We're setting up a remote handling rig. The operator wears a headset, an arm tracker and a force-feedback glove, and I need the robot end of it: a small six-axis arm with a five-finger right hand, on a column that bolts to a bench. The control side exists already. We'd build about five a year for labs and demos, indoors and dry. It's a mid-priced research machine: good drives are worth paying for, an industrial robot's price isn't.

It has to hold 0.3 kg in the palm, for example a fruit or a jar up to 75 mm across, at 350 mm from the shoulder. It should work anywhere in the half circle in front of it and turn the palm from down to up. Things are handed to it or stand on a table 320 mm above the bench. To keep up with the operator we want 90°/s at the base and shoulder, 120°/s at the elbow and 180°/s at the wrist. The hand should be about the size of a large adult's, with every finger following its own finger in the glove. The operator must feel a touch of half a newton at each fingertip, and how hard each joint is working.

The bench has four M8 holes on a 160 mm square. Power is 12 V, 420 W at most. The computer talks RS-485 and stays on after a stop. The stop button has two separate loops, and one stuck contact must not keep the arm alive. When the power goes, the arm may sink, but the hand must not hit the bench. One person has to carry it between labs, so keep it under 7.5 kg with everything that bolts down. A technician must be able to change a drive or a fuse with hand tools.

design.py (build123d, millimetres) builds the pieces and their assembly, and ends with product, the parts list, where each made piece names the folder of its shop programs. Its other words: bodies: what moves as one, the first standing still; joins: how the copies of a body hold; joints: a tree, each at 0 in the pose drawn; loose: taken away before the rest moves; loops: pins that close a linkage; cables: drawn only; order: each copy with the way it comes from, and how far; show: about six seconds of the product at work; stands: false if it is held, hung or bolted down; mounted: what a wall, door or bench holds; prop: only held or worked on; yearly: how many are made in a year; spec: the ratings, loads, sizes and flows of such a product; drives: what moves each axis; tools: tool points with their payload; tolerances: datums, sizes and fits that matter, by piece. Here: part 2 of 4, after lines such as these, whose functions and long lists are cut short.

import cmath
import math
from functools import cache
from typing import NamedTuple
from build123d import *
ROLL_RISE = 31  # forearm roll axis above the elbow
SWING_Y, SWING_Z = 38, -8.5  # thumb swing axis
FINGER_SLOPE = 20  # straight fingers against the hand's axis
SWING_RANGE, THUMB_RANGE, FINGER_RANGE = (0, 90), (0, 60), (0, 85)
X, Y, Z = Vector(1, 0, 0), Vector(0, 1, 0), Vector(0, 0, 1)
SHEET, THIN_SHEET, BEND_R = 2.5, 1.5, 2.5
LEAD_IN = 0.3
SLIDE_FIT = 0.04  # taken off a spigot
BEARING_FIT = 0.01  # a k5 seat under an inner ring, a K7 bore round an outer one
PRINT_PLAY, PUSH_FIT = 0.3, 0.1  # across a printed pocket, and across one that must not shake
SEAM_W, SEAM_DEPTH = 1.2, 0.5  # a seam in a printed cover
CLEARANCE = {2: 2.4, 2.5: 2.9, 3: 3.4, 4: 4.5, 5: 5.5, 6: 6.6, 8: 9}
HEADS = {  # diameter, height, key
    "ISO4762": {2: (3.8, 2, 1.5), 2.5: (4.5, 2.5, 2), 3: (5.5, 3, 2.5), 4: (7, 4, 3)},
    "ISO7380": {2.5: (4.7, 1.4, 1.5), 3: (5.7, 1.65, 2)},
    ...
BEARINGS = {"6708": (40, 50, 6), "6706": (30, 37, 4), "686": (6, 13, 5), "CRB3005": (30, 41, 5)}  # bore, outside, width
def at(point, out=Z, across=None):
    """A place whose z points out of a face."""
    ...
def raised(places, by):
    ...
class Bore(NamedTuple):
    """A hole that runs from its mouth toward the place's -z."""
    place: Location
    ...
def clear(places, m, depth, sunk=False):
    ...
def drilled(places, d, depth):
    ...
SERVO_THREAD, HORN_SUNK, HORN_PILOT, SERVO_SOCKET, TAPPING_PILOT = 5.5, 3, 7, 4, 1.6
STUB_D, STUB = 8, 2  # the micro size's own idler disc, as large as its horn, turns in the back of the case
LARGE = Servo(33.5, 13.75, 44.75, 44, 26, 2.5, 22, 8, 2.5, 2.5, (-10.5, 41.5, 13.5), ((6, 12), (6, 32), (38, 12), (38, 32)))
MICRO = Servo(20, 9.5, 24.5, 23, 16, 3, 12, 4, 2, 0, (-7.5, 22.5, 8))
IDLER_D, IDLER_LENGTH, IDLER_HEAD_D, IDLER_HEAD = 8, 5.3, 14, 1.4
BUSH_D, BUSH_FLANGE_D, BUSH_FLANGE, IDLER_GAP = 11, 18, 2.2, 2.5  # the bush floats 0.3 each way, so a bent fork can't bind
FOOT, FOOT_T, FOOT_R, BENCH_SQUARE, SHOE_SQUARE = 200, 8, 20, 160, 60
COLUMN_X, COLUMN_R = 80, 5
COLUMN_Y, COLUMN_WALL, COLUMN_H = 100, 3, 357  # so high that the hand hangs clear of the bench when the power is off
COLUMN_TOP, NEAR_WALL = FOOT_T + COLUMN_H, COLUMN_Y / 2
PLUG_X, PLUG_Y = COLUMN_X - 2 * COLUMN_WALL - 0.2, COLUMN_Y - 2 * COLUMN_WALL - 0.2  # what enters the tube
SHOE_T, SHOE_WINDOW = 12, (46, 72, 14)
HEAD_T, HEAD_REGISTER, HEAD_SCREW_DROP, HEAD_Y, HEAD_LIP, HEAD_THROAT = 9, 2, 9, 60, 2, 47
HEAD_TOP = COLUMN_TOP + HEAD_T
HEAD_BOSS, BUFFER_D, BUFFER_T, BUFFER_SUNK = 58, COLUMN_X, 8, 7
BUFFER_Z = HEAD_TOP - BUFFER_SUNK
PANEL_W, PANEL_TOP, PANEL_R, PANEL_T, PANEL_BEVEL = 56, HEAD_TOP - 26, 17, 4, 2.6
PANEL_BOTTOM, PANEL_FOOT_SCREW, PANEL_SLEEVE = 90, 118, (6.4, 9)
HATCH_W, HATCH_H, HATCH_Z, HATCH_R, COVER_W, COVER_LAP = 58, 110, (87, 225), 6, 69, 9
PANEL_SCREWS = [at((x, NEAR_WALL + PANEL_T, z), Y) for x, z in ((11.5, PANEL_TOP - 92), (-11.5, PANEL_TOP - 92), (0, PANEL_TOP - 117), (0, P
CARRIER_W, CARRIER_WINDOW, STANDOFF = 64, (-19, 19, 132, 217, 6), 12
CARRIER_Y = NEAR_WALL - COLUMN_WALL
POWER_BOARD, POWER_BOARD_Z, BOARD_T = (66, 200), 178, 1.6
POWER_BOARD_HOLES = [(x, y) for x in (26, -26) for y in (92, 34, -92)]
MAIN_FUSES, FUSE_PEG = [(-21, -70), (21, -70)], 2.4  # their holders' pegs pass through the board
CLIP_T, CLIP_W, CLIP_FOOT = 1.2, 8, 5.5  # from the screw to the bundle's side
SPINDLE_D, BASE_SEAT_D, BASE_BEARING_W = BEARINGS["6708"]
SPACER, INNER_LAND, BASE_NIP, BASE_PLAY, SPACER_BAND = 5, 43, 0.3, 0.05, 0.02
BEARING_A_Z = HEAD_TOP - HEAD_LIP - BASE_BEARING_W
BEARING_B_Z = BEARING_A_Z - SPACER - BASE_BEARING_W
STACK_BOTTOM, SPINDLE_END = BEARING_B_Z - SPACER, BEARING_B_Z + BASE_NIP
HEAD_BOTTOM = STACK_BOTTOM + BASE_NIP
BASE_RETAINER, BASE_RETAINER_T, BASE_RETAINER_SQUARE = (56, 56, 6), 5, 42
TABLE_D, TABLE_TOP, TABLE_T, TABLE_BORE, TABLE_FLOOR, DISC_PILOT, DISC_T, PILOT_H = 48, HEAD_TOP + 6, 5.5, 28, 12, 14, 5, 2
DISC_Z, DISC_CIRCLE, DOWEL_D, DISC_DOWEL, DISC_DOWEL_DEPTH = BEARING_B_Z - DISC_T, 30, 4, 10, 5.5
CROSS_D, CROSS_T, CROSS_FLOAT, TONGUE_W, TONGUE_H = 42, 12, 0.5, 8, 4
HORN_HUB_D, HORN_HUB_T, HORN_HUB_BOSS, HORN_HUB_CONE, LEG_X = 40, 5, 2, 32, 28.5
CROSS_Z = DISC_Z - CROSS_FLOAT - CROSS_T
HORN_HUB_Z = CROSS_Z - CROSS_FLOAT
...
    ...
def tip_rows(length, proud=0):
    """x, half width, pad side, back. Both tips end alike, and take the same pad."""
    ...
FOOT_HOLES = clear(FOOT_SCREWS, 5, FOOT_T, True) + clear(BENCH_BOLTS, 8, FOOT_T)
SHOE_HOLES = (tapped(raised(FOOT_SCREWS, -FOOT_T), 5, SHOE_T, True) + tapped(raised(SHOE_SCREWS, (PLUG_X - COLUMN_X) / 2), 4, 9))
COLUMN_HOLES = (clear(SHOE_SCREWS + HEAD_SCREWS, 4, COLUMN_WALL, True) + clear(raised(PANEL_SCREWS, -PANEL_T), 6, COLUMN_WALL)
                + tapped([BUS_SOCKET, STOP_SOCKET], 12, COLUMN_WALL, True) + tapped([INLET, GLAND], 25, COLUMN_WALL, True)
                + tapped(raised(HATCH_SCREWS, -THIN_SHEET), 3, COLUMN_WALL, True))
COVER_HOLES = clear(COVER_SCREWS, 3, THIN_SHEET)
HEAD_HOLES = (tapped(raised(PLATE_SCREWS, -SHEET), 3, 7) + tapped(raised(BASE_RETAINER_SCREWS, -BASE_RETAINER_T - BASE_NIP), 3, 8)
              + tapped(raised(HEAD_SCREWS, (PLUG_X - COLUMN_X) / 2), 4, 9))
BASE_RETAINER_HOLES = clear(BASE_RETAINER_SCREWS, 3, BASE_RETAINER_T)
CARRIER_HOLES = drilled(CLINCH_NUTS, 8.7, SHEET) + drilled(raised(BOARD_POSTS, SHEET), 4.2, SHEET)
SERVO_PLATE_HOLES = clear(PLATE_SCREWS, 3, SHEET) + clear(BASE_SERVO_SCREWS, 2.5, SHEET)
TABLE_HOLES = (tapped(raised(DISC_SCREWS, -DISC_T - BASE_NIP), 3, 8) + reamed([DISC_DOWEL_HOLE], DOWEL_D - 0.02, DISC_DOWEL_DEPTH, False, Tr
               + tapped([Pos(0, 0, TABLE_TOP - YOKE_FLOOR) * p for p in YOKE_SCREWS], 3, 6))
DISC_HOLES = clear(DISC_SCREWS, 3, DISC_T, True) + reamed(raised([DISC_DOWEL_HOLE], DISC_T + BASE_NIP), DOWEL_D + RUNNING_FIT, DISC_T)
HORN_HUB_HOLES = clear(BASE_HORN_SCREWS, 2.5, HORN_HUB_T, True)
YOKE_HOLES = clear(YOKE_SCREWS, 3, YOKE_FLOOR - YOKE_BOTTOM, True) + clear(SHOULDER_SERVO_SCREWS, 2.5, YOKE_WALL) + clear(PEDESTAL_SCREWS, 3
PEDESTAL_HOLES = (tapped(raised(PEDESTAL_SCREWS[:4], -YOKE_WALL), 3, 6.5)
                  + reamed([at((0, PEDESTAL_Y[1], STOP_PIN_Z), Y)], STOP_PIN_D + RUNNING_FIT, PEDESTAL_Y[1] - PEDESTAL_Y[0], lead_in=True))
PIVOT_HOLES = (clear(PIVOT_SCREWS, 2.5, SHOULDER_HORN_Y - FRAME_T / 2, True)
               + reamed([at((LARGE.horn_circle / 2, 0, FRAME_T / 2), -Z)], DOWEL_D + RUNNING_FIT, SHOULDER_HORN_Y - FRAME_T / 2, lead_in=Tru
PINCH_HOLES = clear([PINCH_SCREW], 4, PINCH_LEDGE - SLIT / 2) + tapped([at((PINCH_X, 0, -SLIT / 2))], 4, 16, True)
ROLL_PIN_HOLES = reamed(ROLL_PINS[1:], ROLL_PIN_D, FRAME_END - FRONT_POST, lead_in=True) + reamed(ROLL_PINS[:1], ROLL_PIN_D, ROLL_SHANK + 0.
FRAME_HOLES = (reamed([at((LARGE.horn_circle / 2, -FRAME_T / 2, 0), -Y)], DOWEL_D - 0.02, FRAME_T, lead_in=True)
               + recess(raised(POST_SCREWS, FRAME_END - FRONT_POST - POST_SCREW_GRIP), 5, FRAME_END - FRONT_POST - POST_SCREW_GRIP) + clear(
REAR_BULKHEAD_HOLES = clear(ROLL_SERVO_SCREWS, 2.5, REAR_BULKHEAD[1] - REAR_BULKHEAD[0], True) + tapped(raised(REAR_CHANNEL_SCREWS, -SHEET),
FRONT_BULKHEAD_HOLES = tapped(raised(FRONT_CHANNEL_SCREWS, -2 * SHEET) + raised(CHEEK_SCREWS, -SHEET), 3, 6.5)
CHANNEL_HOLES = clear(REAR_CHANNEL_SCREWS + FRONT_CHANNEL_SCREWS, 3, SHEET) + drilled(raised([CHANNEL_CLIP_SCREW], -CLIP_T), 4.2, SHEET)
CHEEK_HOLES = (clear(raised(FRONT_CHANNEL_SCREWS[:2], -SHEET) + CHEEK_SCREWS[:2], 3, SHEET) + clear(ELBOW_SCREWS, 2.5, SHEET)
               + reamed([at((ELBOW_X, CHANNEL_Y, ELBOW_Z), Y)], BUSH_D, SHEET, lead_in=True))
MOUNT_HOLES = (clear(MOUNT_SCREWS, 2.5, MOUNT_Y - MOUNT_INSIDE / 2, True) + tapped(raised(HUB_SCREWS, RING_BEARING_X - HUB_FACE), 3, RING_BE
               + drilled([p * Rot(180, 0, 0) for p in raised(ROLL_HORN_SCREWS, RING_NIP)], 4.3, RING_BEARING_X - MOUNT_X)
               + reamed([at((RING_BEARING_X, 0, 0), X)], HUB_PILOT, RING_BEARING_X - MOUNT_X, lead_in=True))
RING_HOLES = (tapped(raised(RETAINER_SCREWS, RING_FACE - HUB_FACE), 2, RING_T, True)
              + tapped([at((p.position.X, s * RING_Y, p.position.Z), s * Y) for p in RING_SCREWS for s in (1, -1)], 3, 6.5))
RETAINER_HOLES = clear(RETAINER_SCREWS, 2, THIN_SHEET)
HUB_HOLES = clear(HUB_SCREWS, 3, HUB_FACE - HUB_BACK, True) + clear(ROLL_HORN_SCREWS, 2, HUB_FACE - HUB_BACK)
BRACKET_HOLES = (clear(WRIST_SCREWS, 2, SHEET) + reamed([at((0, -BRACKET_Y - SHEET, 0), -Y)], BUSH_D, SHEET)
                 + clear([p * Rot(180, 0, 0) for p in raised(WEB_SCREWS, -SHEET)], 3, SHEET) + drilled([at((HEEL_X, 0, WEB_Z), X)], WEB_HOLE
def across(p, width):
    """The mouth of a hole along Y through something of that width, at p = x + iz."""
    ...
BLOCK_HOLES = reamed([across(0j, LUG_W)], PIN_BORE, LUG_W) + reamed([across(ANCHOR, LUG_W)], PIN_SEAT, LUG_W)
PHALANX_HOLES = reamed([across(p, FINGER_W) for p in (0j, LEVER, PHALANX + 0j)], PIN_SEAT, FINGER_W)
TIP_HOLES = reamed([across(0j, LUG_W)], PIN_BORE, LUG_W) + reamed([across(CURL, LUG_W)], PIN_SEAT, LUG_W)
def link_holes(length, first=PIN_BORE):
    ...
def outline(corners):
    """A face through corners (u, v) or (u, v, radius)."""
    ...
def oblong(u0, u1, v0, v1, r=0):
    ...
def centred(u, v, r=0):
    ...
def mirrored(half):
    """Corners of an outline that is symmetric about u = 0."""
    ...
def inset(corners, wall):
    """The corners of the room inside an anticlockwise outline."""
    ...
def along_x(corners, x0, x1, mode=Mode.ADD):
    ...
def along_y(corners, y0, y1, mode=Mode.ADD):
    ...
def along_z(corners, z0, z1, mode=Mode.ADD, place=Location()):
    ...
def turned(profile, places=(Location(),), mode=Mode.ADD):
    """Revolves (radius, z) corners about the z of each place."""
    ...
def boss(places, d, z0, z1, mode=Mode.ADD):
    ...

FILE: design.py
def sleeve(bore, d, z0, z1, edge=LEAD_IN):
    """Profile of a ring with its outer corners chamfered."""
    return [(bore / 2, z0), (d / 2 - edge, z0), (d / 2, z0 + edge), (d / 2, z1 - edge), (d / 2 - edge, z1), (bore / 2, z1)]


def seat(place, d, depth, throat, length):
    """A bearing seat with its lead-in, its shoulder and the throat behind."""
    turned([(0, 0), (d / 2 + LEAD_IN, 0), (d / 2, -LEAD_IN), (d / 2, -depth), (throat / 2, -depth), (throat / 2, -length), (0, -length)], [place], Mode.SUBTRACT)


def drill(holes):
    tools = []
    for h in holes:
        r, core = h.d / 2, h.core / 2
        mouth = [(0, 0), (h.sink / 2, 0), (r, r - h.sink / 2)] if h.sink else [(0, 0), (r, 0)]
        if h.through or h.kind == "flat":
            end = [(r, -h.depth), (0, -h.depth)]
        else:
            end = [(r, -h.depth), (core, -h.depth)] * (core < r) + [(core, -h.drilled), (0, -h.drilled - core * math.tan(math.radians(31)))]
        tools.append(h.place * Solid.revolve(Plane.XZ * outline(mouth + end), 360, Axis.Z))
    for kind in dict.fromkeys(h.kind for h in holes):
        add([t for t, h in zip(tools, holes) if h.kind == kind], mode=Mode.SUBTRACT)


def screw_ways(places, m, grip, head_d, reach):
    """Printed clearance holes under screw heads, with room for the head and its key."""
    turned([(0, reach), (head_d / 2, reach), (head_d / 2, 0), (CLEARANCE[m] / 2, 0), (CLEARANCE[m] / 2, -grip), (0, -grip)], places, Mode.SUBTRACT)


def insert_holes(places, m, depth):
    boss(places, m + 1, -depth, 0, Mode.SUBTRACT)


def arch(x, half, low, rise, power):
    """Half a superellipse across Y at x, from +half to -half; rise(y) is its height above low."""
    turns = [math.pi * k / 14 for k in range(15)]
    even = [math.atan2(math.sin(t) ** (power / 2), math.copysign(abs(math.cos(t)) ** (power / 2), math.cos(t))) for t in turns]
    ys = [half * math.copysign(abs(math.cos(t)) ** (2 / power), math.cos(t)) for t in even]
    points = [Vector(x, y, low + rise(y) * (math.sin(t) ** (2 / power) if 0 < k < 14 else 0)) for k, (y, t) in enumerate(zip(ys, even))]
    up = Z * math.copysign(1, rise(0))
    return Edge.make_spline(points, [up * (points[1] - points[0]).length, -up * (points[-1] - points[-2]).length], parameters=list(range(15)), scale=False)


def sculpt(rows, power, nose, heel=0):
    """A smooth digit along X through rows (x, half width, low, high): domed over its last nose mm, rounded about Y over its first heel mm."""
    first, last, sections = rows[0][0], rows[-1][0], []
    curve = Edge.make_spline([Vector(r[1:]) for r in rows], parameters=[r[0] for r in rows])
    steps = [math.radians(a) for a in (0, 20, 40, 57, 71, 82)]
    stations = ([first + heel * (1 - math.sin(t)) for t in reversed(steps[1:])] * bool(heel)
                + [first + heel + (last - nose - first - heel) * k / 7 for k in range(7)] + [last - nose * (1 - math.sin(t)) for t in steps])
    for x in stations:
        half, low, high = Vector(curve.geom_adaptor().Value(x))
        dome = math.sqrt(1 - max(1 - (last - x) / nose, 0) ** 2)
        barrel = math.sqrt(1 - max(1 - (x - first) / heel, 0) ** 2) if heel else 1
        mid, rise = (low + high) / 2, (high - low) / 2 * dome * barrel
        fullness = 2.2 + (power - 2.2) * min((last - x) / (last - first) * 1.6, 1)
        sections.append(Wire([arch(x, half * dome, mid, lambda y, r=r: r, fullness) for r in (rise, -rise)]))
    return Solid.make_loft(sections)


def run_on(wall):
    """The hand's rows, run on past both ends; heel, seam and front are cut flat afterwards."""
    (heel, *first), *middle, (front, *last) = HAND_ROWS
    return [(heel - RUN_ON - wall / 4, *first), *middle, (front + RUN_ON + wall / 4, *last)]


def palm_skin(wall=0.0):
    """The hand below its seam; with a wall, the room inside."""
    sections = []
    for x, half, near, far, _, _ in run_on(wall):
        top, half = SEAM_Z + RUN_ON + wall / 2, half - wall
        bowl = arch(x, half, top, lambda y: (near + far) / 2 + (near - far) / 2 * y / half + wall - top, 4.5)
        sections.append(Wire([bowl, Edge.make_line((x, -half, top), (x, half, top))]))
    return Solid.make_loft(sections)


def back_skin(wall=0.0):
    """The hand above its seam: leaning sides, a crease, and a crowned back."""
    sections = []
    for x, half, _, _, crease, crown in run_on(wall):
        low, half, crease, crown = SEAM_Z - RUN_ON - wall / 2, half - wall, crease - 0.8 * wall, crown - 1.1 * wall
        feet, creases = [(x, s * half, low) for s in (1, -1)], [(x, s * (half - SIDE_LEAN), crease) for s in (1, -1)]
        sides = [Edge.make_three_point_arc(f, (x, s * (half - SIDE_LEAN / 3), (low + crease) / 2), c) for s, f, c in zip((1, -1), feet, creases)]
        sections.append(Wire([sides[0], Edge.make_three_point_arc(creases[0], (x, 0, crown), creases[1]), sides[1], Edge.make_line(*feet)]))
    return Solid.make_loft(sections)


# ---------------------------------------------------------------- column
def make_foot():
    with BuildPart() as p:
        along_z(centred(FOOT, FOOT, FOOT_R), 0, FOOT_T)
        drill(FOOT_HOLES)
    return p.part


def make_shoe():
    with BuildPart() as p:
        along_z(centred(PLUG_X, PLUG_Y, COLUMN_R), FOOT_T, FOOT_T + SHOE_T)
        along_z(centred(*SHOE_WINDOW), FOOT_T, FOOT_T + SHOE_T, Mode.SUBTRACT)
        drill(SHOE_HOLES)
    return p.part


def make_column():
    with BuildPart() as p:
        along_z(centred(COLUMN_X, COLUMN_Y, COLUMN_R), FOOT_T, COLUMN_TOP)
        along_z(centred(COLUMN_X - 2 * COLUMN_WALL, COLUMN_Y - 2 * COLUMN_WALL, COLUMN_R - COLUMN_WALL), FOOT_T, COLUMN_TOP, Mode.SUBTRACT)
        for z in HATCH_Z:
            along_y(oblong(-HATCH_W / 2, HATCH_W / 2, z - HATCH_H / 2, z + HATCH_H / 2, HATCH_R), -NEAR_WALL, -CARRIER_Y, Mode.SUBTRACT)
        drill(COLUMN_HOLES)
    return p.part


def make_service_cover():
    with BuildPart() as p:
        along_y(centred(COVER_W, HATCH_H + 2 * COVER_LAP, HATCH_R), -NEAR_WALL - THIN_SHEET, -NEAR_WALL)
        drill(COVER_HOLES)
    return p.part


def make_face_panel():
    with BuildPart() as p:
        along_y(oblong(-PANEL_W / 2, PANEL_W / 2, PANEL_BOTTOM, PANEL_TOP, PANEL_R), NEAR_WALL, NEAR_WALL + PANEL_T)
        chamfer(p.faces().sort_by(Axis.Y)[-1].edges(), PANEL_BEVEL)
        drill(drilled(PANEL_SCREWS, PANEL_SLEEVE[1] + 0.3, PANEL_T))
    return p.part


def make_board_carrier():
    with BuildPart() as p:
        along_y(oblong(-CARRIER_W / 2, CARRIER_W / 2, POWER_BOARD_Z - POWER_BOARD[1] / 2, POWER_BOARD_Z + POWER_BOARD[1] / 2, 4), CARRIER_Y - SHEET, CARRIER_Y)
        along_y(oblong(*CARRIER_WINDOW), CARRIER_Y - SHEET, CARRIER_Y, Mode.SUBTRACT)
        drill(CARRIER_HOLES)
    return p.part


def make_board(size, holes):
    with BuildPart() as p:
        along_z(centred(*size), 0, BOARD_T)
        drill([Bore(Pos(x, y, BOARD_T), d, BOARD_T) for x, y, d in holes])
    return p.part


def make_power_board():
    return make_board(POWER_BOARD, [(*xy, 3.2) for xy in POWER_BOARD_HOLES] + [(*xy, FUSE_PEG) for xy in MAIN_FUSES])


def make_hand_board():
    return make_board(HAND_BOARD, [(s * HAND_BOARD_HOLES / 2, 0, 2.2) for s in (1, -1)])


def make_column_head():
    with BuildPart() as p:
        along_z(centred(COLUMN_X, COLUMN_Y, COLUMN_R), COLUMN_TOP, HEAD_TOP)
        turned(oblong(HEAD_BOSS / 2, COLUMN_Y, BUFFER_Z, HEAD_TOP), mode=Mode.SUBTRACT)
        along_z(centred(PLUG_X, PLUG_Y, COLUMN_R), COLUMN_TOP - HEAD_REGISTER, COLUMN_TOP)
        along_z(centred(PLUG_X, HEAD_Y, 2), LEG_BOTTOM, COLUMN_TOP - HEAD_REGISTER)
        along_z(centred(2 * LEG_X, HEAD_Y), LEG_BOTTOM, HEAD_BOTTOM, Mode.SUBTRACT)
        seat(at((0, 0, HEAD_BOTTOM), -Z), BASE_SEAT_D, HEAD_TOP - HEAD_LIP - HEAD_BOTTOM, HEAD_THROAT, HEAD_TOP - HEAD_BOTTOM)
        drill(HEAD_HOLES)
    return p.part


def make_buffer():
    with BuildPart() as p:
        turned(oblong(HEAD_BOSS / 2 + 0.3, BUFFER_D / 2, BUFFER_Z, BUFFER_Z + BUFFER_T))
    return p.part


OUTER_SPACER, INNER_SPACER = (HEAD_THROAT, BASE_SEAT_D - 0.2, SPACER), (SPINDLE_D + 0.2, INNER_LAND, SPACER - BASE_PLAY)


def spacer_profile(bore, d, length):
    return sleeve(bore, d, 0, length, 0.2)


def make_spacer(bore, d, length):
    with BuildPart() as p:
        turned(spacer_profile(bore, d, length))
    return p.part


SPINDLE_R = (SPINDLE_D + BEARING_FIT) / 2
TABLE_PROFILE = [(SPINDLE_R - LEAD_IN, SPINDLE_END), (SPINDLE_R, SPINDLE_END + LEAD_IN), (SPINDLE_R, BEARING_A_Z + BASE_BEARING_W), (INNER_LAND / 2, BEARING_A_Z + BASE_BEARING_W),
                 (INNER_LAND / 2, TABLE_TOP - TABLE_T), (TABLE_D / 2 - LEAD_IN, TABLE_TOP - TABLE_T), (TABLE_D / 2, TABLE_TOP - TABLE_T + LEAD_IN), (TABLE_D / 2, TABLE_TOP - LEAD_IN), (TABLE_D / 2 - LEAD_IN, TABLE_TOP)]
TABLE_HOLLOW = [(TABLE_BORE / 2 + LEAD_IN, TABLE_TOP), (TABLE_BORE / 2, TABLE_TOP - LEAD_IN), (TABLE_BORE / 2, BEARING_B_Z + TABLE_FLOOR), (DISC_PILOT / 2, BEARING_B_Z + TABLE_FLOOR),
                (DISC_PILOT / 2, SPINDLE_END + LEAD_IN), (DISC_PILOT / 2 + LEAD_IN, SPINDLE_END)]


def make_turntable():
    with BuildPart() as p:
        turned(TABLE_PROFILE + TABLE_HOLLOW)
        drill(TABLE_HOLES)
    return p.part


def spigot(d, z0, z1):
    """Profile of a pilot from its shoulder at z0 to its chamfered end at z1."""
    r, edge = (d - SLIDE_FIT) / 2, math.copysign(LEAD_IN, z1 - z0)
    return [(r, z0), (r, z1 - edge), (r - LEAD_IN, z1), (0, z1)]


def tongue(place):
    """Leaves a bar along the x of a place, on what stands above it."""
    for s in (1, -1):
        along_z(oblong(-CROSS_D, CROSS_D, *sorted((s * (TONGUE_W - SLIDE_FIT) / 2, s * CROSS_D))), 0, TONGUE_H, Mode.SUBTRACT, place)


DISC_PROFILE = [(0, DISC_Z - TONGUE_H), (INNER_LAND / 2, DISC_Z - TONGUE_H), (INNER_LAND / 2, BEARING_B_Z), *spigot(DISC_PILOT, BEARING_B_Z, BEARING_B_Z + PILOT_H)]
CROSS_PROFILE = sleeve(0, CROSS_D, CROSS_Z, CROSS_Z + CROSS_T)
HORN_HUB_PROFILE = [(0, HORN_HUB_Z + TONGUE_H), (HORN_HUB_D / 2, HORN_HUB_Z + TONGUE_H), (HORN_HUB_D / 2, BASE_HORN_Z + HORN_HUB_BOSS), (HORN_HUB_CONE / 2, BASE_HORN_Z + HORN_HUB_BOSS),
                    (LARGE.horn_d / 2, BASE_HORN_Z), *spigot(HORN_PILOT, BASE_HORN_Z, BASE_HORN_Z - 1.2)]


def make_drive_disc():
    with BuildPart() as p:
        turned(DISC_PROFILE)
        tongue(at((0, 0, DISC_Z), -Z, X))
        drill(DISC_HOLES)
    return p.part


def make_coupling_cross():
    with BuildPart() as p:
        turned(CROSS_PROFILE)
        for face in (at((0, 0, CROSS_Z + CROSS_T), Z, X), at((0, 0, CROSS_Z), -Z, Y)):
            along_z(centred(2 * CROSS_D, TONGUE_W), -TONGUE_H, 0, Mode.SUBTRACT, face)
    return p.part


def make_horn_hub():
    with BuildPart() as p:
        turned(HORN_HUB_PROFILE)
        tongue(at((0, 0, HORN_HUB_Z), Z, Y))
        drill(HORN_HUB_HOLES)
    return p.part


def make_base_retainer():
    bore, d, length = OUTER_SPACER
    with BuildPart() as p:
        along_z(centred(*BASE_RETAINER), STACK_BOTTOM - BASE_RETAINER_T, STACK_BOTTOM)
        boss([Pos(0, 0, STACK_BOTTOM)], d, 0, length)
        boss([Pos(0, 0, STACK_BOTTOM)], bore, -BASE_RETAINER_T, length, Mode.SUBTRACT)
        drill(BASE_RETAINER_HOLES)
    return p.part


def make_servo_plate():
    with BuildPart() as p:
        along_z(SERVO_PLATE, BASE_SERVO_Z, LEG_BOTTOM)
        boss([BASE_SERVO], LARGE.horn_d + 1, 0, SHEET, Mode.SUBTRACT)
        drill(SERVO_PLATE_HOLES)
    return p.part


# ---------------------------------------------------------------- shoulder
def make_yoke():
    with BuildPart() as p:
        along_z(centred(2 * YOKE_X, 2 * YOKE_Y), YOKE_BOTTOM, YOKE_TOP)
        along_z(centred(YOKE_INSIDE, 2 * YOKE_Y), YOKE_FLOOR, YOKE_TOP, Mode.SUBTRACT)
        along_z(centred(2 * YOKE_X, YOKE_SLOT), YOKE_FLOOR, YOKE_TOP, Mode.SUBTRACT)
        along_z(centred(2 * YOKE_X, YOKE_BAY), YOKE_STEP, YOKE_TOP, Mode.SUBTRACT)
        boss([Pos(0, 0, YOKE_BOTTOM)], TABLE_BORE - SLIDE_FIT, -PILOT_H, 0)
        drill(YOKE_HOLES)
    return p.part


def make_pedestal():
    y0, y1 = PEDESTAL_Y
    with BuildPart() as p:
        along_y(mirrored([(LARGE.width / 2, YOKE_FLOOR, 1), (LARGE.width / 2, YOKE_STEP + 3, 6), (PEDESTAL_R, -9, 12), (PEDESTAL_R, PEDESTAL_R, PEDESTAL_R)]), y0, y1)
        seat(at((0, y1, 0), Y), PIVOT_SEAT_D, PIVOT_BEARING_W, PEDESTAL_THROAT, y1 - y0)
        drill(PEDESTAL_HOLES)
    return p.part


PIVOT_R, PIVOT_TOP, HORN_SEAT_R = (PIVOT_D + BEARING_FIT) / 2, PEDESTAL_Y[1] + PIVOT_FLANGE, (LARGE.horn_d + SLIDE_FIT) / 2
PIVOT_PROFILE = [(PIVOT_LAND / 2, PIVOT_TOP), (PIVOT_LAND / 2, PEDESTAL_Y[1]), (PIVOT_R, PEDESTAL_Y[1]), (PIVOT_R, FRAME_T / 2 + LEAD_IN), (PIVOT_R - LEAD_IN, FRAME_T / 2),
                 *spigot(PIVOT_SPIGOT, FRAME_T / 2, PIVOT_GAP)[:-1]]
PIVOT_HOLLOW = [(HORN_SEAT_R + LEAD_IN, PIVOT_TOP), (HORN_SEAT_R, PIVOT_TOP - LEAD_IN), (HORN_SEAT_R, SHOULDER_HORN_Y), (PIVOT_BORE / 2, SHOULDER_HORN_Y), (PIVOT_BORE / 2, PIVOT_GAP)]

def make_shoulder_hub():
    with BuildPart() as p:
        turned(PIVOT_HOLLOW[::-1] + PIVOT_PROFILE)
        drill(PIVOT_HOLES)
    return p.part


HOUSING_OUTLINE = mirrored([(HOUSING_FLARE, HOUSING_BOTTOM), (HOUSING_FLARE, HOUSING_BOTTOM + 5, 4), (HOUSING_X, HOUSING_BOTTOM + 14, 12), (HOUSING_X, HOUSING_CROWN + HOUSING_X, HOUSING_X)])
SHOULDER_LEAD_HOLE = at((0, SHOULDER_BACK - LARGE.depth / 2, HOUSING_CROWN + HOUSING_X), Z)


def make_shoulder_housing():
    inner = HOUSING_X - HOUSING_WALL
    with BuildPart() as p:
        along_y(HOUSING_OUTLINE, HOUSING_INNER_Y, HOUSING_Y)
        rim = p.faces().sort_by(Axis.Y)[-1].edges().filter_by(lambda e: e.center().Z > HOUSING_BOTTOM + 0.1)
        chamfer(rim, 1.2)
        along_y(mirrored([(inner, HOUSING_BOTTOM), (inner, HOUSING_CROWN + inner, inner)]), HOUSING_INNER_Y, SHOULDER_BACK, Mode.SUBTRACT)
        boss([at((0, HOUSING_Y, 0), Y)], CAP_SPIGOT, -HOUSING_FACE, 0, Mode.SUBTRACT)
        along_y(oblong(-HOUSING_FLARE, HOUSING_FLARE, HOUSING_SEAM_Z - SEAM_W, HOUSING_SEAM_Z), HOUSING_Y - SEAM_DEPTH, HOUSING_Y, Mode.SUBTRACT)
        along_z(centred(7, 14, 3), -5, 1, Mode.SUBTRACT, SHOULDER_LEAD_HOLE)
        drill(clear(HOUSING_SCREWS, 2.5, HOUSING_FACE))
    return p.part


def make_shoulder_cap():
    with BuildPart() as p:
        turned([(0, CAP_T), (CAP_D / 2 - 1.5, CAP_T), (CAP_D / 2, CAP_T - 1.5), (CAP_D / 2, 0), (CAP_SPIGOT / 2 - 0.15, 0), (CAP_SPIGOT / 2 - 0.15, -1.6), (CAP_SPIGOT / 2 - 0.55, -2), (0, -2)])
    return p.part


# ---------------------------------------------------------------- upper arm
def make_open_frame():
    with BuildPart() as p:
        along_y(FRAME_OUTLINE, -FRAME_T / 2, FRAME_T / 2)
        turned([(0, 0), (PIVOT_SPIGOT / 2, 0), (PIVOT_SPIGOT / 2, FRAME_T / 2 - LEAD_IN), (PIVOT_SPIGOT / 2 + LEAD_IN, FRAME_T / 2), (0, FRAME_T / 2)], SHOULDER_SIDES, Mode.SUBTRACT)
        along_y(oblong(-ROOT_R - 1, 0, -SLIT / 2, SLIT / 2), -FRAME_T / 2, FRAME_T / 2, Mode.SUBTRACT)
        drill(FRAME_HOLES + PINCH_HOLES + ROLL_PIN_HOLES)
    return p.part


def roll_pin_profile(collar, journal):
    """From the shank's end to the journal's; z = 0 is the collar's seat on the frame."""
    shank, r, end = (ROLL_PIN_D + ROLL_PRESS) / 2, (ROLL_PIN_D - ROLL_SLIDE) / 2, collar + journal
    return [(0, -ROLL_SHANK), (shank - LEAD_IN, -ROLL_SHANK), (shank, LEAD_IN - ROLL_SHANK), (shank, 0), (ROLL_COLLAR_D / 2, 0), (ROLL_COLLAR_D / 2, collar),
            (r, collar), (r, end - LEAD_IN), (r - LEAD_IN, end), (0, end)]


def make_roll_pin(lengths, holes=()):
    with BuildPart() as p:
        turned(roll_pin_profile(*lengths))
        drill(holes)
    return p.part


def make_rear_bulkhead():
    narrow, (x0, x1) = LARGE.width / 2 + 1.5, REAR_BULKHEAD
    with BuildPart() as p:
        along_x(mirrored([(narrow, -15.5, 4), (narrow, 12, 8), (CHANNEL_Y, CHANNEL_EDGE, 2), (CHANNEL_Y, UNDER_CHANNEL, BEND_R + 0.5)]), x0, x1)
        along_x(oblong(*REAR_WINDOW), x0, x1, Mode.SUBTRACT)
        seat(at((x0, 0, 0), -X), ROLL_SEAT, ROLL_BEARING_W, ROLL_THROAT, x1 - x0)
        drill(REAR_BULKHEAD_HOLES)
    return p.part


def make_front_bulkhead():
    x0, x1 = FRONT_BULKHEAD
    with BuildPart() as p:
        along_x(oblong(-CHEEK_Y, CHEEK_Y, CHEEK_BOTTOM, UNDER_CHANNEL, 2), x0, x1)
        for window in FRONT_WINDOWS:
            along_x(oblong(*window), x0, x1, Mode.SUBTRACT)
        seat(at((x0, 0, 0), -X), ROLL_SEAT, ROLL_BEARING_W, ROLL_THROAT, x1 - x0)
        drill(FRONT_BULKHEAD_HOLES)
    return p.part


def channel(inner, edge, web):
    """Section of a bent U: half its inside width, the flanges' edge, and the web's outside."""
    return mirrored([(inner + SHEET, web, BEND_R + SHEET)]) + [(-inner - SHEET, edge), (-inner, edge), (-inner, web - SHEET, BEND_R), (inner, web - SHEET, BEND_R), (inner, edge), (inner + SHEET, edge)]


CHANNEL_FLANGE = [(CHANNEL_START, CHANNEL_EDGE, CHANNEL_CORNER), (CHANNEL_END, CHANNEL_EDGE, CHANNEL_CORNER), (CHANNEL_END, CHANNEL_TOP), (CHANNEL_START, CHANNEL_TOP)]


def make_upper_arm_channel():
    with BuildPart() as p:
        along_x(channel(CHANNEL_Y, CHANNEL_EDGE, CHANNEL_TOP), CHANNEL_START, CHANNEL_END)
        along_y(CHANNEL_FLANGE, -CHANNEL_Y - SHEET, CHANNEL_Y + SHEET, Mode.INTERSECT)
        drill(CHANNEL_HOLES)
    return p.part


def make_elbow_cheek():
    with BuildPart() as p:
        along_y(CHEEK_OUTLINE, CHEEK_Y, CHANNEL_Y)
        along_y(oblong(*CHEEK_SEAM), CHANNEL_Y - ENGRAVED, CHANNEL_Y, Mode.SUBTRACT)
        drill(CHEEK_HOLES)
    return p.part


JOURNAL_R = IDLER_D / 2 - 0.06  # the bush's bore closes by 0.07 when it is pressed in
IDLER_PROFILE = [(CLEARANCE[3] / 2, 0), (JOURNAL_R - LEAD_IN, 0), (JOURNAL_R, LEAD_IN), (JOURNAL_R, IDLER_LENGTH), (IDLER_HEAD_D / 2, IDLER_LENGTH),
                 (IDLER_HEAD_D / 2, IDLER_LENGTH + IDLER_HEAD - LEAD_IN), (IDLER_HEAD_D / 2 - LEAD_IN, IDLER_LENGTH + IDLER_HEAD), (CLEARANCE[3] / 2, IDLER_LENGTH + IDLER_HEAD)]
IDLER_HOLES = clear([Pos(0, 0, IDLER_LENGTH + IDLER_HEAD)], 3, IDLER_LENGTH + IDLER_HEAD, True)
BUSH_R = BUSH_D / 2 + 0.035  # pressed in, and captive between the servo and the pin's head
BUSH_PROFILE = [(IDLER_D / 2, IDLER_GAP - BUSH_FLANGE), (BUSH_FLANGE_D / 2, IDLER_GAP - BUSH_FLANGE), (BUSH_FLANGE_D / 2, IDLER_GAP), (BUSH_R, IDLER_GAP),
                (BUSH_R, IDLER_GAP + SHEET - LEAD_IN), (BUSH_R - LEAD_IN, IDLER_GAP + SHEET), (IDLER_D / 2, IDLER_GAP + SHEET)]


def make_idler_pin():
    with BuildPart() as p:
        turned(IDLER_PROFILE)
        drill(IDLER_HOLES)
    return p.part


def make_idler_bush():
    with BuildPart() as p:
        turned(BUSH_PROFILE)
    return p.part


# ---------------------------------------------------------------- elbow and forearm
def make_elbow_carrier():
    with BuildPart() as p:
        along_x(mirrored([(MOUNT_Y, MOUNT_BOTTOM), (MOUNT_Y, FIN_BOTTOM), (FIN_Y, FIN_BOTTOM, 3.5), (FIN_Y, FIN_TOP, 6)]), MOUNT_EDGE, MOUNT_FACE)
        along_x(oblong(-MOUNT_INSIDE / 2, MOUNT_INSIDE / 2, MOUNT_BOTTOM, FIN_TOP), MOUNT_EDGE, MOUNT_X, Mode.SUBTRACT)
        along_x(oblong(*MOUNT_WINDOW), MOUNT_X, MOUNT_FACE, Mode.SUBTRACT)
        boss([at((0, 0, -ROLL_RISE), Y)], HORN_ROOM, -MOUNT_Y, MOUNT_Y, Mode.SUBTRACT)
        boss([at((0, 0, 0), X)], HUB_LAND, MOUNT_FACE, RING_BEARING_X)
        drill(MOUNT_HOLES)
    return p.part


def make_forearm_ring():
    with BuildPart() as p:
        along_x(centred(2 * RING_Y, 2 * RING_Z, 1.5), RING_X, RING_FACE)
        seat(at((RING_FACE, 0, 0), X), RING_SEAT_D, RING_BEARING_W - RING_NIP, RING_THROAT, RING_T)
        drill(RING_HOLES)
    return p.part


def make_bearing_retainer():
    with BuildPart() as p:
        along_x(centred(*RETAINER_SIZE), RETAINER_X, HUB_FACE)
        boss([at((0, 0, 0), X)], RING_THROAT, RETAINER_X, HUB_FACE, Mode.SUBTRACT)
        drill(RETAINER_HOLES)
    return p.part


HUB_R = (HUB_D + BEARING_FIT) / 2
HUB_PROFILE = [*spigot(HORN_PILOT, HUB_FACE, HUB_FACE + 1.2)[::-1], (HUB_LAND / 2, HUB_FACE), (HUB_LAND / 2, RETAINER_X), (HUB_R, RETAINER_X), (HUB_R, HUB_BACK + LEAD_IN),
               (HUB_R - LEAD_IN, HUB_BACK), *spigot(HUB_PILOT, HUB_BACK, HUB_BACK - PILOT_H)]


def make_roll_hub():
    with BuildPart() as p:
        turned(HUB_PROFILE, [at((0, 0, 0), X)])
        drill(HUB_HOLES)
    return p.part


def make_forearm_half(near):
    inner = SHELL_Y - SHELL_WALL
    with BuildPart() as p:
        along_y(FOREARM_OUTLINE, SHELL_SEAM, SHELL_Y)
        chamfer(p.faces().sort_by(Axis.Y)[-1].edges(), 0.8)
        along_y(FOREARM_ROOM, 0, inner, Mode.SUBTRACT)
        along_x(oblong(0, RING_Y, -RING_Z - 0.2, RING_Z + 0.2), RING_X, RING_FACE + 4, Mode.SUBTRACT)
        boss(FOREARM_SERVO_SCREWS, 8.5, -FOREARM_BOSS, 1.5)
        boss(WRIST_SERVO_SCREWS, 7.5, -WRIST_BOSS, 1)
        along_y(oblong(RING_FACE + 0.5, RING_FACE + 0.5 + SEAM_W, -50, 35), SHELL_Y - SEAM_DEPTH, SHELL_Y, Mode.SUBTRACT)
        drill(clear(RING_SCREWS, 3, SHELL_Y - RING_Y))
        screw_ways(FOREARM_SERVO_SCREWS, 2.5, FOREARM_BOSS, 5.2, 4)
        screw_ways(WRIST_SERVO_SCREWS, 2.5, WRIST_BOSS, 5.2, 4)
        if near:
            boss([FOREARM_CLIP_SCREW], 8, -8, -2)
            insert_holes(raised([FOREARM_CLIP_SCREW], -CLIP_T), 3, 5.5)
            along_y(oblong(*LEAD_SLOT), inner, SHELL_Y, Mode.SUBTRACT)
        else:
            mirror(about=Plane.XZ, mode=Mode.REPLACE)
    return p.part


def make_wrist_bracket():
    with BuildPart() as p:
        along_z([(c[1], c[0], *c[2:]) for c in channel(BRACKET_Y, BRACKET_BEND_X, HEEL_X)], WEB_BOTTOM, WEB_TOP)
        for y in (BRACKET_Y, -BRACKET_Y - SHEET):
            along_y(BRACKET_ARM, y, y + SHEET)
        drill(BRACKET_HOLES)
    return p.part


# ---------------------------------------------------------------- hand
def knuckle_sweep(f):
    """Side view of the room that a finger needs in front of its block."""
    x, z = f.knuckle.real + POCKET_FRONT, f.knuckle.imag + BLOCK_BOTTOM
    return [(x, 60), (x, z), (x - 60 * math.tan(math.radians(FINGER_SLOPE + FINGER_RANGE[1] - 90)), z - 60), (200, z - 60), (200, 60)]


def knuckle_pocket(f):
    back, half = BLOCK_BACK - PUSH_FIT, (BLOCK_W + PRINT_PLAY) / 2
    mouth = [(BLOCK_FRONT, BLOCK_TOP - LEAD_IN), (BLOCK_FRONT + LEAD_IN, BLOCK_TOP), (back - LEAD_IN, BLOCK_TOP), (back, BLOCK_TOP - LEAD_IN)]
    along_y([(f.knuckle.real + x, f.knuckle.imag + z) for x, z in [(back, BLOCK_BOTTOM), (BLOCK_FRONT, BLOCK_BOTTOM), *mouth]], f.y - half, f.y + half, Mode.SUBTRACT)
    along_z(oblong(BLOCK_FRONT, 0, -(LUG_W + PRINT_PLAY) / 2, (LUG_W + PRINT_PLAY) / 2), BLOCK_BOTTOM, BLOCK_TOP, Mode.SUBTRACT, f.block)
    along_z(oblong(POCKET_BACK, BLOCK_BACK, -LINK_WAY / 2, LINK_WAY / 2), LINK_FLOOR, BLOCK_TOP, Mode.SUBTRACT, f.block)


def make_palm():
    swing = MICRO.width / 2 + PRINT_PLAY / 2
    with BuildPart() as core:  # walls and pedestals inside the bowl
        along_x(oblong(-60, 60, -30, 30), HEEL_X - 2, HEEL_X + SKIN)
        along_y(NOTCH_WALL, -50, 50)
        along_x(oblong(THENAR_Y, 60, -30, 30), HEEL_X - 2, THENAR_END + SKIN)
        along_z(centred(PALM_PAD[0] + 4, PALM_PAD[1] + 4), -SKIN, 10, place=PALM_PAD_PLACE)
        boss(RING.servo_screws, 8, -WALL, 8)
        along_y(oblong(GUARD_X, SHELL_END, -30, 30), GUARD_Y[0], 50)
        for *plan, top in cradles():
            along_z(oblong(*plan), -30, top)
        for f in (INDEX, MIDDLE):  # the two high pockets stand on their side walls
            along_z(oblong(POCKET_BACK, BLOCK_FRONT - 2, -BLOCK_W / 2, BLOCK_W / 2), -40, BLOCK_BOTTOM - POCKET_FLOOR, Mode.SUBTRACT, f.block)
        add(palm_skin(SKIN / 2), mode=Mode.INTERSECT)
    with BuildPart() as p:
        add(palm_skin())
        add(palm_skin(SKIN), mode=Mode.SUBTRACT)
        add(core.part)
        along_x(oblong(-60, 60, -40, SEAM_Z), HEEL_X, PALM_END, Mode.INTERSECT)
        along_x(oblong(-BRACKET_Y + 3, BRACKET_Y - 3, WEB_BOTTOM, WEB_TOP), HEEL_X, HEEL_X + HEEL_T)
        along_x(oblong(LITTLE.case[0].Y, THENAR_Y, WEB_BOTTOM, SEAM_Z), HEEL_X, HEEL_X + HEEL_T)
        along_y(WRIST_NOTCH, -50, THENAR_Y, Mode.SUBTRACT)
        for *plan, top in cradles():
            if top > SEAM_Z:
                along_z(oblong(*plan), SEAM_Z - 1, top)
        low, high = INDEX.case
        along_z(oblong(low.X - PRINT_PLAY / 2, high.X, low.Y, high.Y + PRINT_PLAY / 2), low.Z, high.Z, Mode.SUBTRACT)
        for screw in INDEX.servo_screws + LITTLE.servo_screws:
            along_z(centred(SPINE_PAD, SPINE_PAD), -INDEX.screw_grip, 0, place=screw)
        # thumb root: the swing servo's sleeve; the lug takes the plug of the hand's lead
        along_x(oblong(SWING_Y - swing, 60, -30, SHELF_Z), HEEL_X - 1, THENAR_END, Mode.SUBTRACT)
        back, front = SWING_IDLER_X + MICRO.horn, SWING_HORN_X - MICRO.horn + PUSH_FIT
        along_x(SWING_SLEEVE, back - SLEEVE_END, front + SLEEVE_END)
        mouth = [(SWING_Y + swing, SLEEVE_BOTTOM + 1), (SWING_Y + swing + LEAD_IN, SLEEVE_BOTTOM), (SWING_Y - swing - LEAD_IN, SLEEVE_BOTTOM), (SWING_Y - swing, SLEEVE_BOTTOM + 1)]
        along_x([(SWING_Y - swing, SHELF_Z), (SWING_Y + swing, SHELF_Z), *mouth], back, front, Mode.SUBTRACT)
        slot = [(SWING_Y + y, SWING_Z + z, *r) for y, z, *r in mirrored([(SLEEVE_SLOT / 2, -20), (SLEEVE_SLOT / 2, SLEEVE_SLOT / 2, SLEEVE_SLOT / 2)])]
        along_x(slot, SWING_IDLER_X, SWING_HORN_X, Mode.SUBTRACT)
        along_z(centred(*PLUG_WINDOW), 0, 5, Mode.SUBTRACT, SWING_SERVO * MICRO.socket(-1))
        y, z = WRIST_PLUG.position.Y, WRIST_PLUG.position.Z
        along_x(oblong(THENAR_Y, y + PLUG_LUG_R, SHELF_Z + 0.3, SEAM_Z), HEEL_X, back)
        along_x([(y - PLUG_LUG_R, SEAM_Z), (y + PLUG_LUG_R, SEAM_Z), (y + PLUG_LUG_R, z + PLUG_LUG_R, PLUG_LUG_R), (y - PLUG_LUG_R, z + PLUG_LUG_R, PLUG_LUG_R)], HEEL_X, HEEL_X + PLUG_LUG_T)
        for f in FINGERS:
            along_y(knuckle_sweep(f), f.y - LANE - 10 * (f is LITTLE), f.y + LANE + 10 * (f is INDEX), Mode.SUBTRACT)
            knuckle_pocket(f)
        along_y(GUARD, *GUARD_Y)
        along_y(INDEX_RAIL, MIDDLE.case[1].Y, MIDDLE.case[1].Y + WALL)
        along_y(INDEX_GUSSET, INDEX.y - LANE, INDEX.y - LANE + WALL)
        boss([at(INDEX.point(INDEX.knuckle), Y)], 5, 0, 15, Mode.SUBTRACT)
        turned([(0, 0), (POST_D / 2, 0), (POST_D / 2, -POST_H), (THIN_SKIN / 2, -POST_H - POST_D / 2), (0, -POST_H - POST_D / 2)], HAND_BOARD_POSTS + raised(SHELL_TOP_SCREWS, -5))
        for s in (1, -1):
            along_y([(SHELL_TAB_X - 7, 12), (SHELL_TAB_X + 7, 12), (SHELL_TAB_X + 4, SHELL_TAB_Z + 4, 3), (SHELL_TAB_X - 4, SHELL_TAB_Z + 4, 3)], *sorted(s * y for y in SHELL_TAB_Y))
            along_y(oblong(SHELL_TAB_X - 6, SHELL_TAB_X + 6, 12, SEAM_Z - 0.5), *sorted(s * y for y in (SHELL_TAB_Y[0], 43)))
        seat_plan = centred(PALM_PAD[0] + 0.6, PALM_PAD[1] + 0.6, PALM_PAD_R + 0.3)
        along_z(seat_plan, -SKIN, 0, place=PALM_PAD_PLACE)
        along_z(seat_plan, 0, 10, Mode.SUBTRACT, PALM_PAD_PLACE)
        for f in FINGERS:
            screw_ways(f.servo_screws, 2, f.screw_grip, 4.4, 10 if f is RING else 2)
        screw_ways(SWING_SERVO_SCREWS, 2, SLEEVE_END, 4.4, 5)
        insert_holes(raised(WEB_SCREWS, -SHEET), 3, HEEL_T)
        insert_holes(PALM_INSERTS, 2, 4.2)
        boss([at((HEEL_X, 0, WEB_Z), X)], WEB_HOLE, 0, HEEL_T, Mode.SUBTRACT)
        boss([WRIST_PLUG], 10.4, -PLUG_LUG_T, 0, Mode.SUBTRACT)
    return p.part


KNUCKLE_SCREWS = [f.block * s for f in FINGERS for s in BLOCK_SCREWS]
PALM_INSERTS = raised(KNUCKLE_SCREWS, BLOCK_BOTTOM - BLOCK_TOP) + HAND_BOARD_POSTS + raised(SHELL_TOP_SCREWS, -5) + raised(SHELL_SIDE_SCREWS, -2)


def make_back_shell():
    with BuildPart() as core:
        along_x(oblong(-50, 50, 0, 60), HEEL_X - 2, HEEL_X + THIN_SKIN)
        along_x(oblong(-50, 50, SHELL_RIM_Z, 60), HEEL_X, HEEL_X + SHELL_RIM)
        boss(SHELL_TOP_SCREWS, 8, -5, 10)
        for s in (1, -1):
            along_y(oblong(SHELL_TAB_X - 6, SHELL_TAB_X + 6, 0, 34), *sorted(s * y for y in (SHELL_TAB_Y[1], 50)))
        add(back_skin(THIN_SKIN / 2), mode=Mode.INTERSECT)
    with BuildPart() as p:
        add(back_skin())
        add(back_skin(THIN_SKIN), mode=Mode.SUBTRACT)
        add(core.part)
        along_x(oblong(-60, 60, SEAM_Z, 60), HEEL_X, SHELL_END, Mode.INTERSECT)
        along_x(oblong(-BRACKET_Y - 1.3, BRACKET_Y + 1.3, 0, WEB_TOP + 0.3), HEEL_X - 2, HEEL_X + HEEL_T + 1, Mode.SUBTRACT)
        along_z(THUMB_ROOT_GAP, 0, 60, Mode.SUBTRACT)
        along_y(GUARD_ROOM, 38.5, 50, Mode.SUBTRACT)
        along_z(oblong(SHELL_END - 7, SHELL_END + 4, INDEX.y - 5.3, INDEX.y - 1.3, 1.9), 30, 60, Mode.SUBTRACT)  # the index finger's sensor wire
        screw_ways(SHELL_TOP_SCREWS, 2, 5, 4.6, 10)
        screw_ways(SHELL_SIDE_SCREWS, 2, 2, 4.6, 4)
    return p.part


def make_knuckle_block():
    with BuildPart() as p:
        along_y(BLOCK_LUG, -LUG_W / 2, LUG_W / 2)
        boss([across(0j, LUG_W)], 2 * LUG_R, -LUG_W, 0)
        along_y([(BLOCK_BACK + LEAD_IN, BLOCK_BOTTOM), (BLOCK_FRONT, BLOCK_BOTTOM), (BLOCK_FRONT, BLOCK_TOP), (BLOCK_BACK, BLOCK_TOP), (BLOCK_BACK, BLOCK_BOTTOM + 1)], -BLOCK_W / 2, BLOCK_W / 2)
        along_y(BLOCK_SLOT, -LINK_SLOT / 2, LINK_SLOT / 2, Mode.SUBTRACT)
        drill(clear(BLOCK_SCREWS, 2, BLOCK_TOP - BLOCK_BOTTOM) + BLOCK_HOLES)
    return p.part


def make_phalanx():
    with BuildPart() as p:
        with BuildSketch(Plane.XZ):
            with BuildLine():
                back = ThreePointArc((0, KNUCKLE_R), (-KNUCKLE_R, 0), (0, -KNUCKLE_R))
                front = ThreePointArc((PHALANX, -JOINT_R), (PHALANX + JOINT_R, 0), (PHALANX, JOINT_R))
                Spline(back @ 1, (PHALANX / 2, -KNUCKLE_R + 0.3), front @ 0, tangents=[(1, 0), (1, 0)])
                Spline(front @ 1, (PHALANX / 2, KNUCKLE_R - 0.6), back @ 0, tangents=[(-1, 0), (-1, 0)])
            make_face()
        extrude(amount=FINGER_W / 2, both=True)
        fillet([e for f in p.faces().filter_by(Axis.Y) for e in f.edges()], 2.3)
        along_y(PHALANX_ROOM, -FORK_W / 2, FORK_W / 2, Mode.SUBTRACT)
        along_y(PHALANX_HOLLOW, FINGER_SKIN - FINGER_W / 2, FINGER_W / 2 - FINGER_SKIN, Mode.SUBTRACT)
        along_z(oblong(PHALANX - 16, PHALANX - 5, -FORK_W / 2, -1.6), 6, 12, Mode.SUBTRACT)  # sensor wire
        with BuildSketch(Plane.XZ):  # lets the coupling link's pin in
            with BuildLine(mode=Mode.PRIVATE):
                path = CenterArc((0, 0), abs(ANCHOR), -110, 35)
            SlotArc(path, PIN_D + 0.6)
        extrude(amount=FINGER_W / 2, mode=Mode.SUBTRACT)
        drill(PHALANX_HOLES)
    return p.part


def pad_side(place, start, z, mode):
    """All that lies ahead of start and more than z off a pad's seat."""
    along_z(oblong(start, 40, -30, 30), z, 30, mode, place)

def make_fingertip(length):
    pad = pad_place(length)
    with BuildPart() as hollow:
        add(sculpt([(x, half - FINGER_SKIN, low, high - FINGER_SKIN) for x, half, low, high in tip_rows(length)], 3.2, 6))
        along_x(centred(FINGER_W, 2 * JOINT_R), TIP_ROOT, length - TIP_NOSE, Mode.INTERSECT)
        pad_side(pad, -length, -FINGER_SKIN, Mode.SUBTRACT)
    with BuildPart() as p:
        add(sculpt(tip_rows(length), 3.2, 6))
        add(hollow.part, mode=Mode.SUBTRACT)
        along_y(TIP_LUG, -LUG_W / 2, LUG_W / 2)
        along_y(TIP_SLOT, -LINK_SLOT / 2, LINK_SLOT / 2, Mode.SUBTRACT)
        pad_side(pad, -PAD_BACK, 0, Mode.SUBTRACT)
        along_z(oblong(*SENSOR_WAY), -20, 0, Mode.SUBTRACT, pad)
        drill(TIP_HOLES)
    return p.part


def make_digit_pad(skin):
    with BuildPart() as p:
        add(skin)
        pad_side(Location(), -PAD_BACK, PAD_GAP, Mode.INTERSECT)
        along_z(centred(*PAD_LAND), SENSOR_T, PAD_GAP)
    return p.part


def make_finger_pad():
    return make_digit_pad(pad_place(SHORT_TIP).inverse() * sculpt(tip_rows(SHORT_TIP, PAD_PROUD), 3.2, 6))


def make_thumb_pad():
    return make_digit_pad(sculpt(THUMB_PAD_ROWS, 2.6, 8))


def make_sheet(plan, thickness):
    with BuildPart() as p:
        along_z(centred(*plan), 0, thickness)
    return p.part


def make_palm_pad():
    return make_sheet((*PALM_PAD, PALM_PAD_R), PAD_T)


def make_coupling_link():
    with BuildPart() as p:
        with BuildSketch() as s:
            with Locations((COUPLER / 2, 0)):
                Rectangle(COUPLER, LINK_W)
            with Locations((0, 0), (COUPLER, 0)):
                Circle(EYE_R)
            fillet(s.vertices().filter_by(lambda v: abs(abs(v.Y) - LINK_W / 2) < 1e-4), 3)
        extrude(amount=THIN_SHEET)
        drill(link_holes(COUPLER))
    return p.part


def make_drive_link(finger):
    """As wide as its eyes all along, so that it doesn't buckle when the servo stalls."""
    length = finger.drive_length
    flank = math.acos((CRANK_EYE_R - EYE_R) / length)
    with BuildPart() as p:
        with BuildSketch() as s:
            with BuildLine():
                crank = CenterArc((0, 0), CRANK_EYE_R, math.degrees(flank), 360 - 2 * math.degrees(flank))
                lever = CenterArc((length, 0), EYE_R, -math.degrees(flank), 2 * math.degrees(flank))
                Line(crank @ 1, lever @ 0)
                Line(lever @ 1, crank @ 0)
            make_face()
            if finger is LITTLE:
                with Locations((length, 0)):
                    Circle(GUIDE_EYE_R)
                fillet(s.vertices().filter_by(lambda v: length / 2 < v.X < length), 3)
        extrude(amount=THIN_SHEET)
        drill(link_holes(length, CRANK_BORE))
    return p.part


def make_thumb_base():
    arm = mirrored([(THUMB_BASE_Y - 2, -THUMB_CLEAR - 1), (SWING_ARM_R, 0), (SWING_ARM_R, SWING_ARM_R, SWING_ARM_R)])
    room, side = MICRO.depth / 2 + PRINT_PLAY / 2, MICRO.width / 2 + PRINT_PLAY / 2
    with BuildPart() as hollow:
        along_y(inset(THUMB_BASE, WALL), -room, room)
        boss([THUMB_RELIEF], THUMB_RELIEF_D + 2 * SKIN, -SKIN, THUMB_WALL, Mode.SUBTRACT)
    with BuildPart() as p:
        along_y(THUMB_BASE, -THUMB_BASE_Y, THUMB_BASE_Y)
        fillet([e for f in p.faces().filter_by(Axis.Y) for e in f.edges()], 1.8)
        boss([THUMB_RELIEF], THUMB_RELIEF_D, 0, THUMB_WALL, Mode.SUBTRACT)
        add(hollow.part, mode=Mode.SUBTRACT)
        along_x(arm, THUMB_HEEL, SWING_IDLER_X)
        along_x(arm, SWING_HORN_X, SWING_HORN_X + SWING_ARM_T)
        boss([at((SWING_IDLER_X - SHEET, 0, 0), -X)], THUMB_RING - 1, 0, 3, Mode.SUBTRACT)
        along_z(oblong(-15, 10, -side, side), -MICRO.depth / 2 - room, room - MICRO.depth / 2, Mode.SUBTRACT, THUMB_SERVO)
        along_z(oblong(-30, MICRO.horn_d / 2 + 0.7, -MICRO.horn_d / 2 - 0.7, MICRO.horn_d / 2 + 0.7, 8.5), -30, 10, Mode.SUBTRACT, THUMB_SERVO)
        along_z(oblong(*THUMB_LEAD_WAY), -5, 10, Mode.SUBTRACT, THUMB_SERVO)
        along_z(oblong(*THUMB_PLUG_WAY), 0, 20, Mode.SUBTRACT, THUMB_SERVO * MICRO.socket(1))
        drill(clear(THUMB_SERVO_SCREWS, 2, THUMB_WALL) + clear(SWING_SCREWS, 2, SWING_ARM_T) + clear(SWING_IDLER_SCREWS, 2, SHEET))
    return p.part


def make_thumb_tip():
    sides = [at((0, s * (THUMB_FORK + SHEET), 0), s * Y) for s in (1, -1)]
    with BuildPart() as hollow:
        add(sculpt([(min(x, 48), half - SKIN - 1.9 * (x < 20), back + SKIN, pad - SKIN) for x, half, back, pad in THUMB_ROWS[1:]], 4, 8))
        pad_side(THUMB_PAD, -40, -SKIN, Mode.SUBTRACT)
        along_x(oblong(0.5 - THUMB_FORK, THUMB_FORK - 0.5, -30, 30), THUMB_CLEAR - 1, 60, Mode.INTERSECT)
    with BuildPart() as p:
        add(sculpt(THUMB_ROWS, 4.5, 10, 13))
        along_y(THUMB_CHEEK + [(THUMB_CLEAR, 30), (60, 30), (60, -30), (THUMB_CLEAR, -30)], -30, 30, Mode.INTERSECT)
        along_y(oblong(-20, THUMB_CLEAR, -30, 30), -THUMB_FORK, THUMB_FORK, Mode.SUBTRACT)
        along_y(THUMB_FAR_CHEEK, -30, -THUMB_FORK, Mode.SUBTRACT)
        boss(sides, THUMB_RING, 0, 5, Mode.SUBTRACT)
        pad_side(THUMB_PAD, -PAD_BACK, 0, Mode.SUBTRACT)
        pad_side(THUMB_PAD, -50, THUMB_PAD_STEP, Mode.SUBTRACT)
        add(hollow.part, mode=Mode.SUBTRACT)
        along_z(oblong(*SENSOR_WAY), -SKIN - 1, 0, Mode.SUBTRACT, THUMB_PAD)
        drill(clear(THUMB_SCREWS + THUMB_IDLER_SCREWS, 2, SHEET) + drilled(sides, THUMB_EYE, SHEET))
    return p.part


# ---------------------------------------------------------------- bought parts
@cache
def make_screw(name):
    standard, size = name.split()
    d, length = (float(v) for v in size.lstrip("M").split("x"))
    head, height, key = HEADS[standard][d]
    point = 0.4 * d if standard == "TAPPING" else 0.1 * d
    shank, top = [(0, -length), (d / 2 - point, -length), (d / 2, point * (1 + (standard == "TAPPING")) - length)], 0 if standard == "ISO10642" else height
    heads = {"ISO4762": [(d / 2, 0), (head / 2, 0), (head / 2, height, 0.1 * d), (0, height)],
             "ISO7380": [(d / 2, 0), (head / 2, 0), (head / 2, 0.25 * height), (0.3 * head, height, 0.4 * d), (0, height)],
             "ISO7045": [(d / 2, 0), (head / 2, 0), (head / 2, height, 0.5 * height), (0, height)],
             "ISO10642": [(d / 2, -height), (head / 2, 0), (0, 0)]}
    with BuildPart() as p:
        turned(shank + heads.get(standard, heads["ISO7045"]))
        with BuildSketch(Plane.XY.offset(top)):
            if standard in ("ISO7045", "TAPPING"):
                Rectangle(key, key / 5)
                Rectangle(key / 5, key)
            else:
                RegularPolygon(key / 2, 6, major_radius=False)
        extrude(amount=-0.55 * height, mode=Mode.SUBTRACT)
    return p.part


def make_round(profile):
    with BuildPart() as p:
        turned(profile)
    return p.part


def make_tube(bore, d, z0, z1):
    return make_round(oblong(bore / 2, d / 2, z0, z1))


def make_pin(d, length):
    return make_round(sleeve(0, d, 0, length, d / 10))


def make_bearing_rings(name):
    bore, d, width = BEARINGS[name]
    split = bore + 0.32 * (d - bore)
    inner = [(split / 2, 0), (split / 2, width), (bore / 2 + 0.2, width), (bore / 2, width - 0.2), (bore / 2, 0.2), (bore / 2 + 0.2, 0)]
    return make_round(inner), make_round([(split / 2 + 0.1, 0.3), (d / 2 - 0.16 * (d - bore), 0.3), *sleeve(d - 0.32 * (d - bore), d, 0, width), (d / 2 - 0.16 * (d - bore), width - 0.3), (split / 2 + 0.1, width - 0.3)])


def make_servo_case(s):
    corner, ways = (3, 6) if s.case_m else (2, 4.75)
    plan = oblong(-s.nose, s.tail, -s.width / 2, s.width / 2, corner)
    with BuildPart() as p:
        along_z(plan, -s.depth, 0)
        for z in (-0.18 * s.depth, -0.85 * s.depth):  # seams of the front, middle and back cases
            along_z(plan, z - 0.2, z + 0.2, Mode.SUBTRACT)
            along_z(oblong(0.3 - s.nose, s.tail - 0.3, 0.3 - s.width / 2, s.width / 2 - 0.3, corner), z - 0.2, z + 0.2)
        turned([(0, 0), (s.horn_d / 2 + 0.2, 0), (s.horn_d / 2 + 0.2, -HORN_SUNK - 0.2), (4.03, -HORN_SUNK - 0.2), (4.03, -9), (0, -9)], mode=Mode.SUBTRACT)
        for end in (-1, 1):  # keyed sockets
            along_z(mirrored([(ways, -2.2), (ways, 1), (ways - 1.2, 2.2)]), -SERVO_SOCKET, 0, Mode.SUBTRACT, s.socket(end))
        drill([h._replace(kind="flat") for h in s.case_holes])
    return p.part


def make_servo_horn(s):
    with BuildPart() as p:
        turned([(0, -8.9), (4, -8.9), (4, -HORN_SUNK), (s.horn_d / 2, -HORN_SUNK), (s.horn_d / 2, s.horn - LEAD_IN), (s.horn_d / 2 - LEAD_IN, s.horn), (HORN_PILOT / 2, s.horn),
                (HORN_PILOT / 2, s.horn - 1.5), (0, s.horn - 1.5)])
        boss(s.horn_ring(), s.horn_m, -s.horn - HORN_SUNK, 0, Mode.SUBTRACT)
    return p.part


def make_idler_disc():
    with BuildPart() as p:
        turned([(0, -STUB), (STUB_D / 2, -STUB), (STUB_D / 2, 0.2), (MICRO.horn_d / 2, 0.2), (MICRO.horn_d / 2, MICRO.horn), (0, MICRO.horn)])
        boss(MICRO.horn_ring(), TAPPING_PILOT, -MICRO.horn, 0, Mode.SUBTRACT)
    return p.part
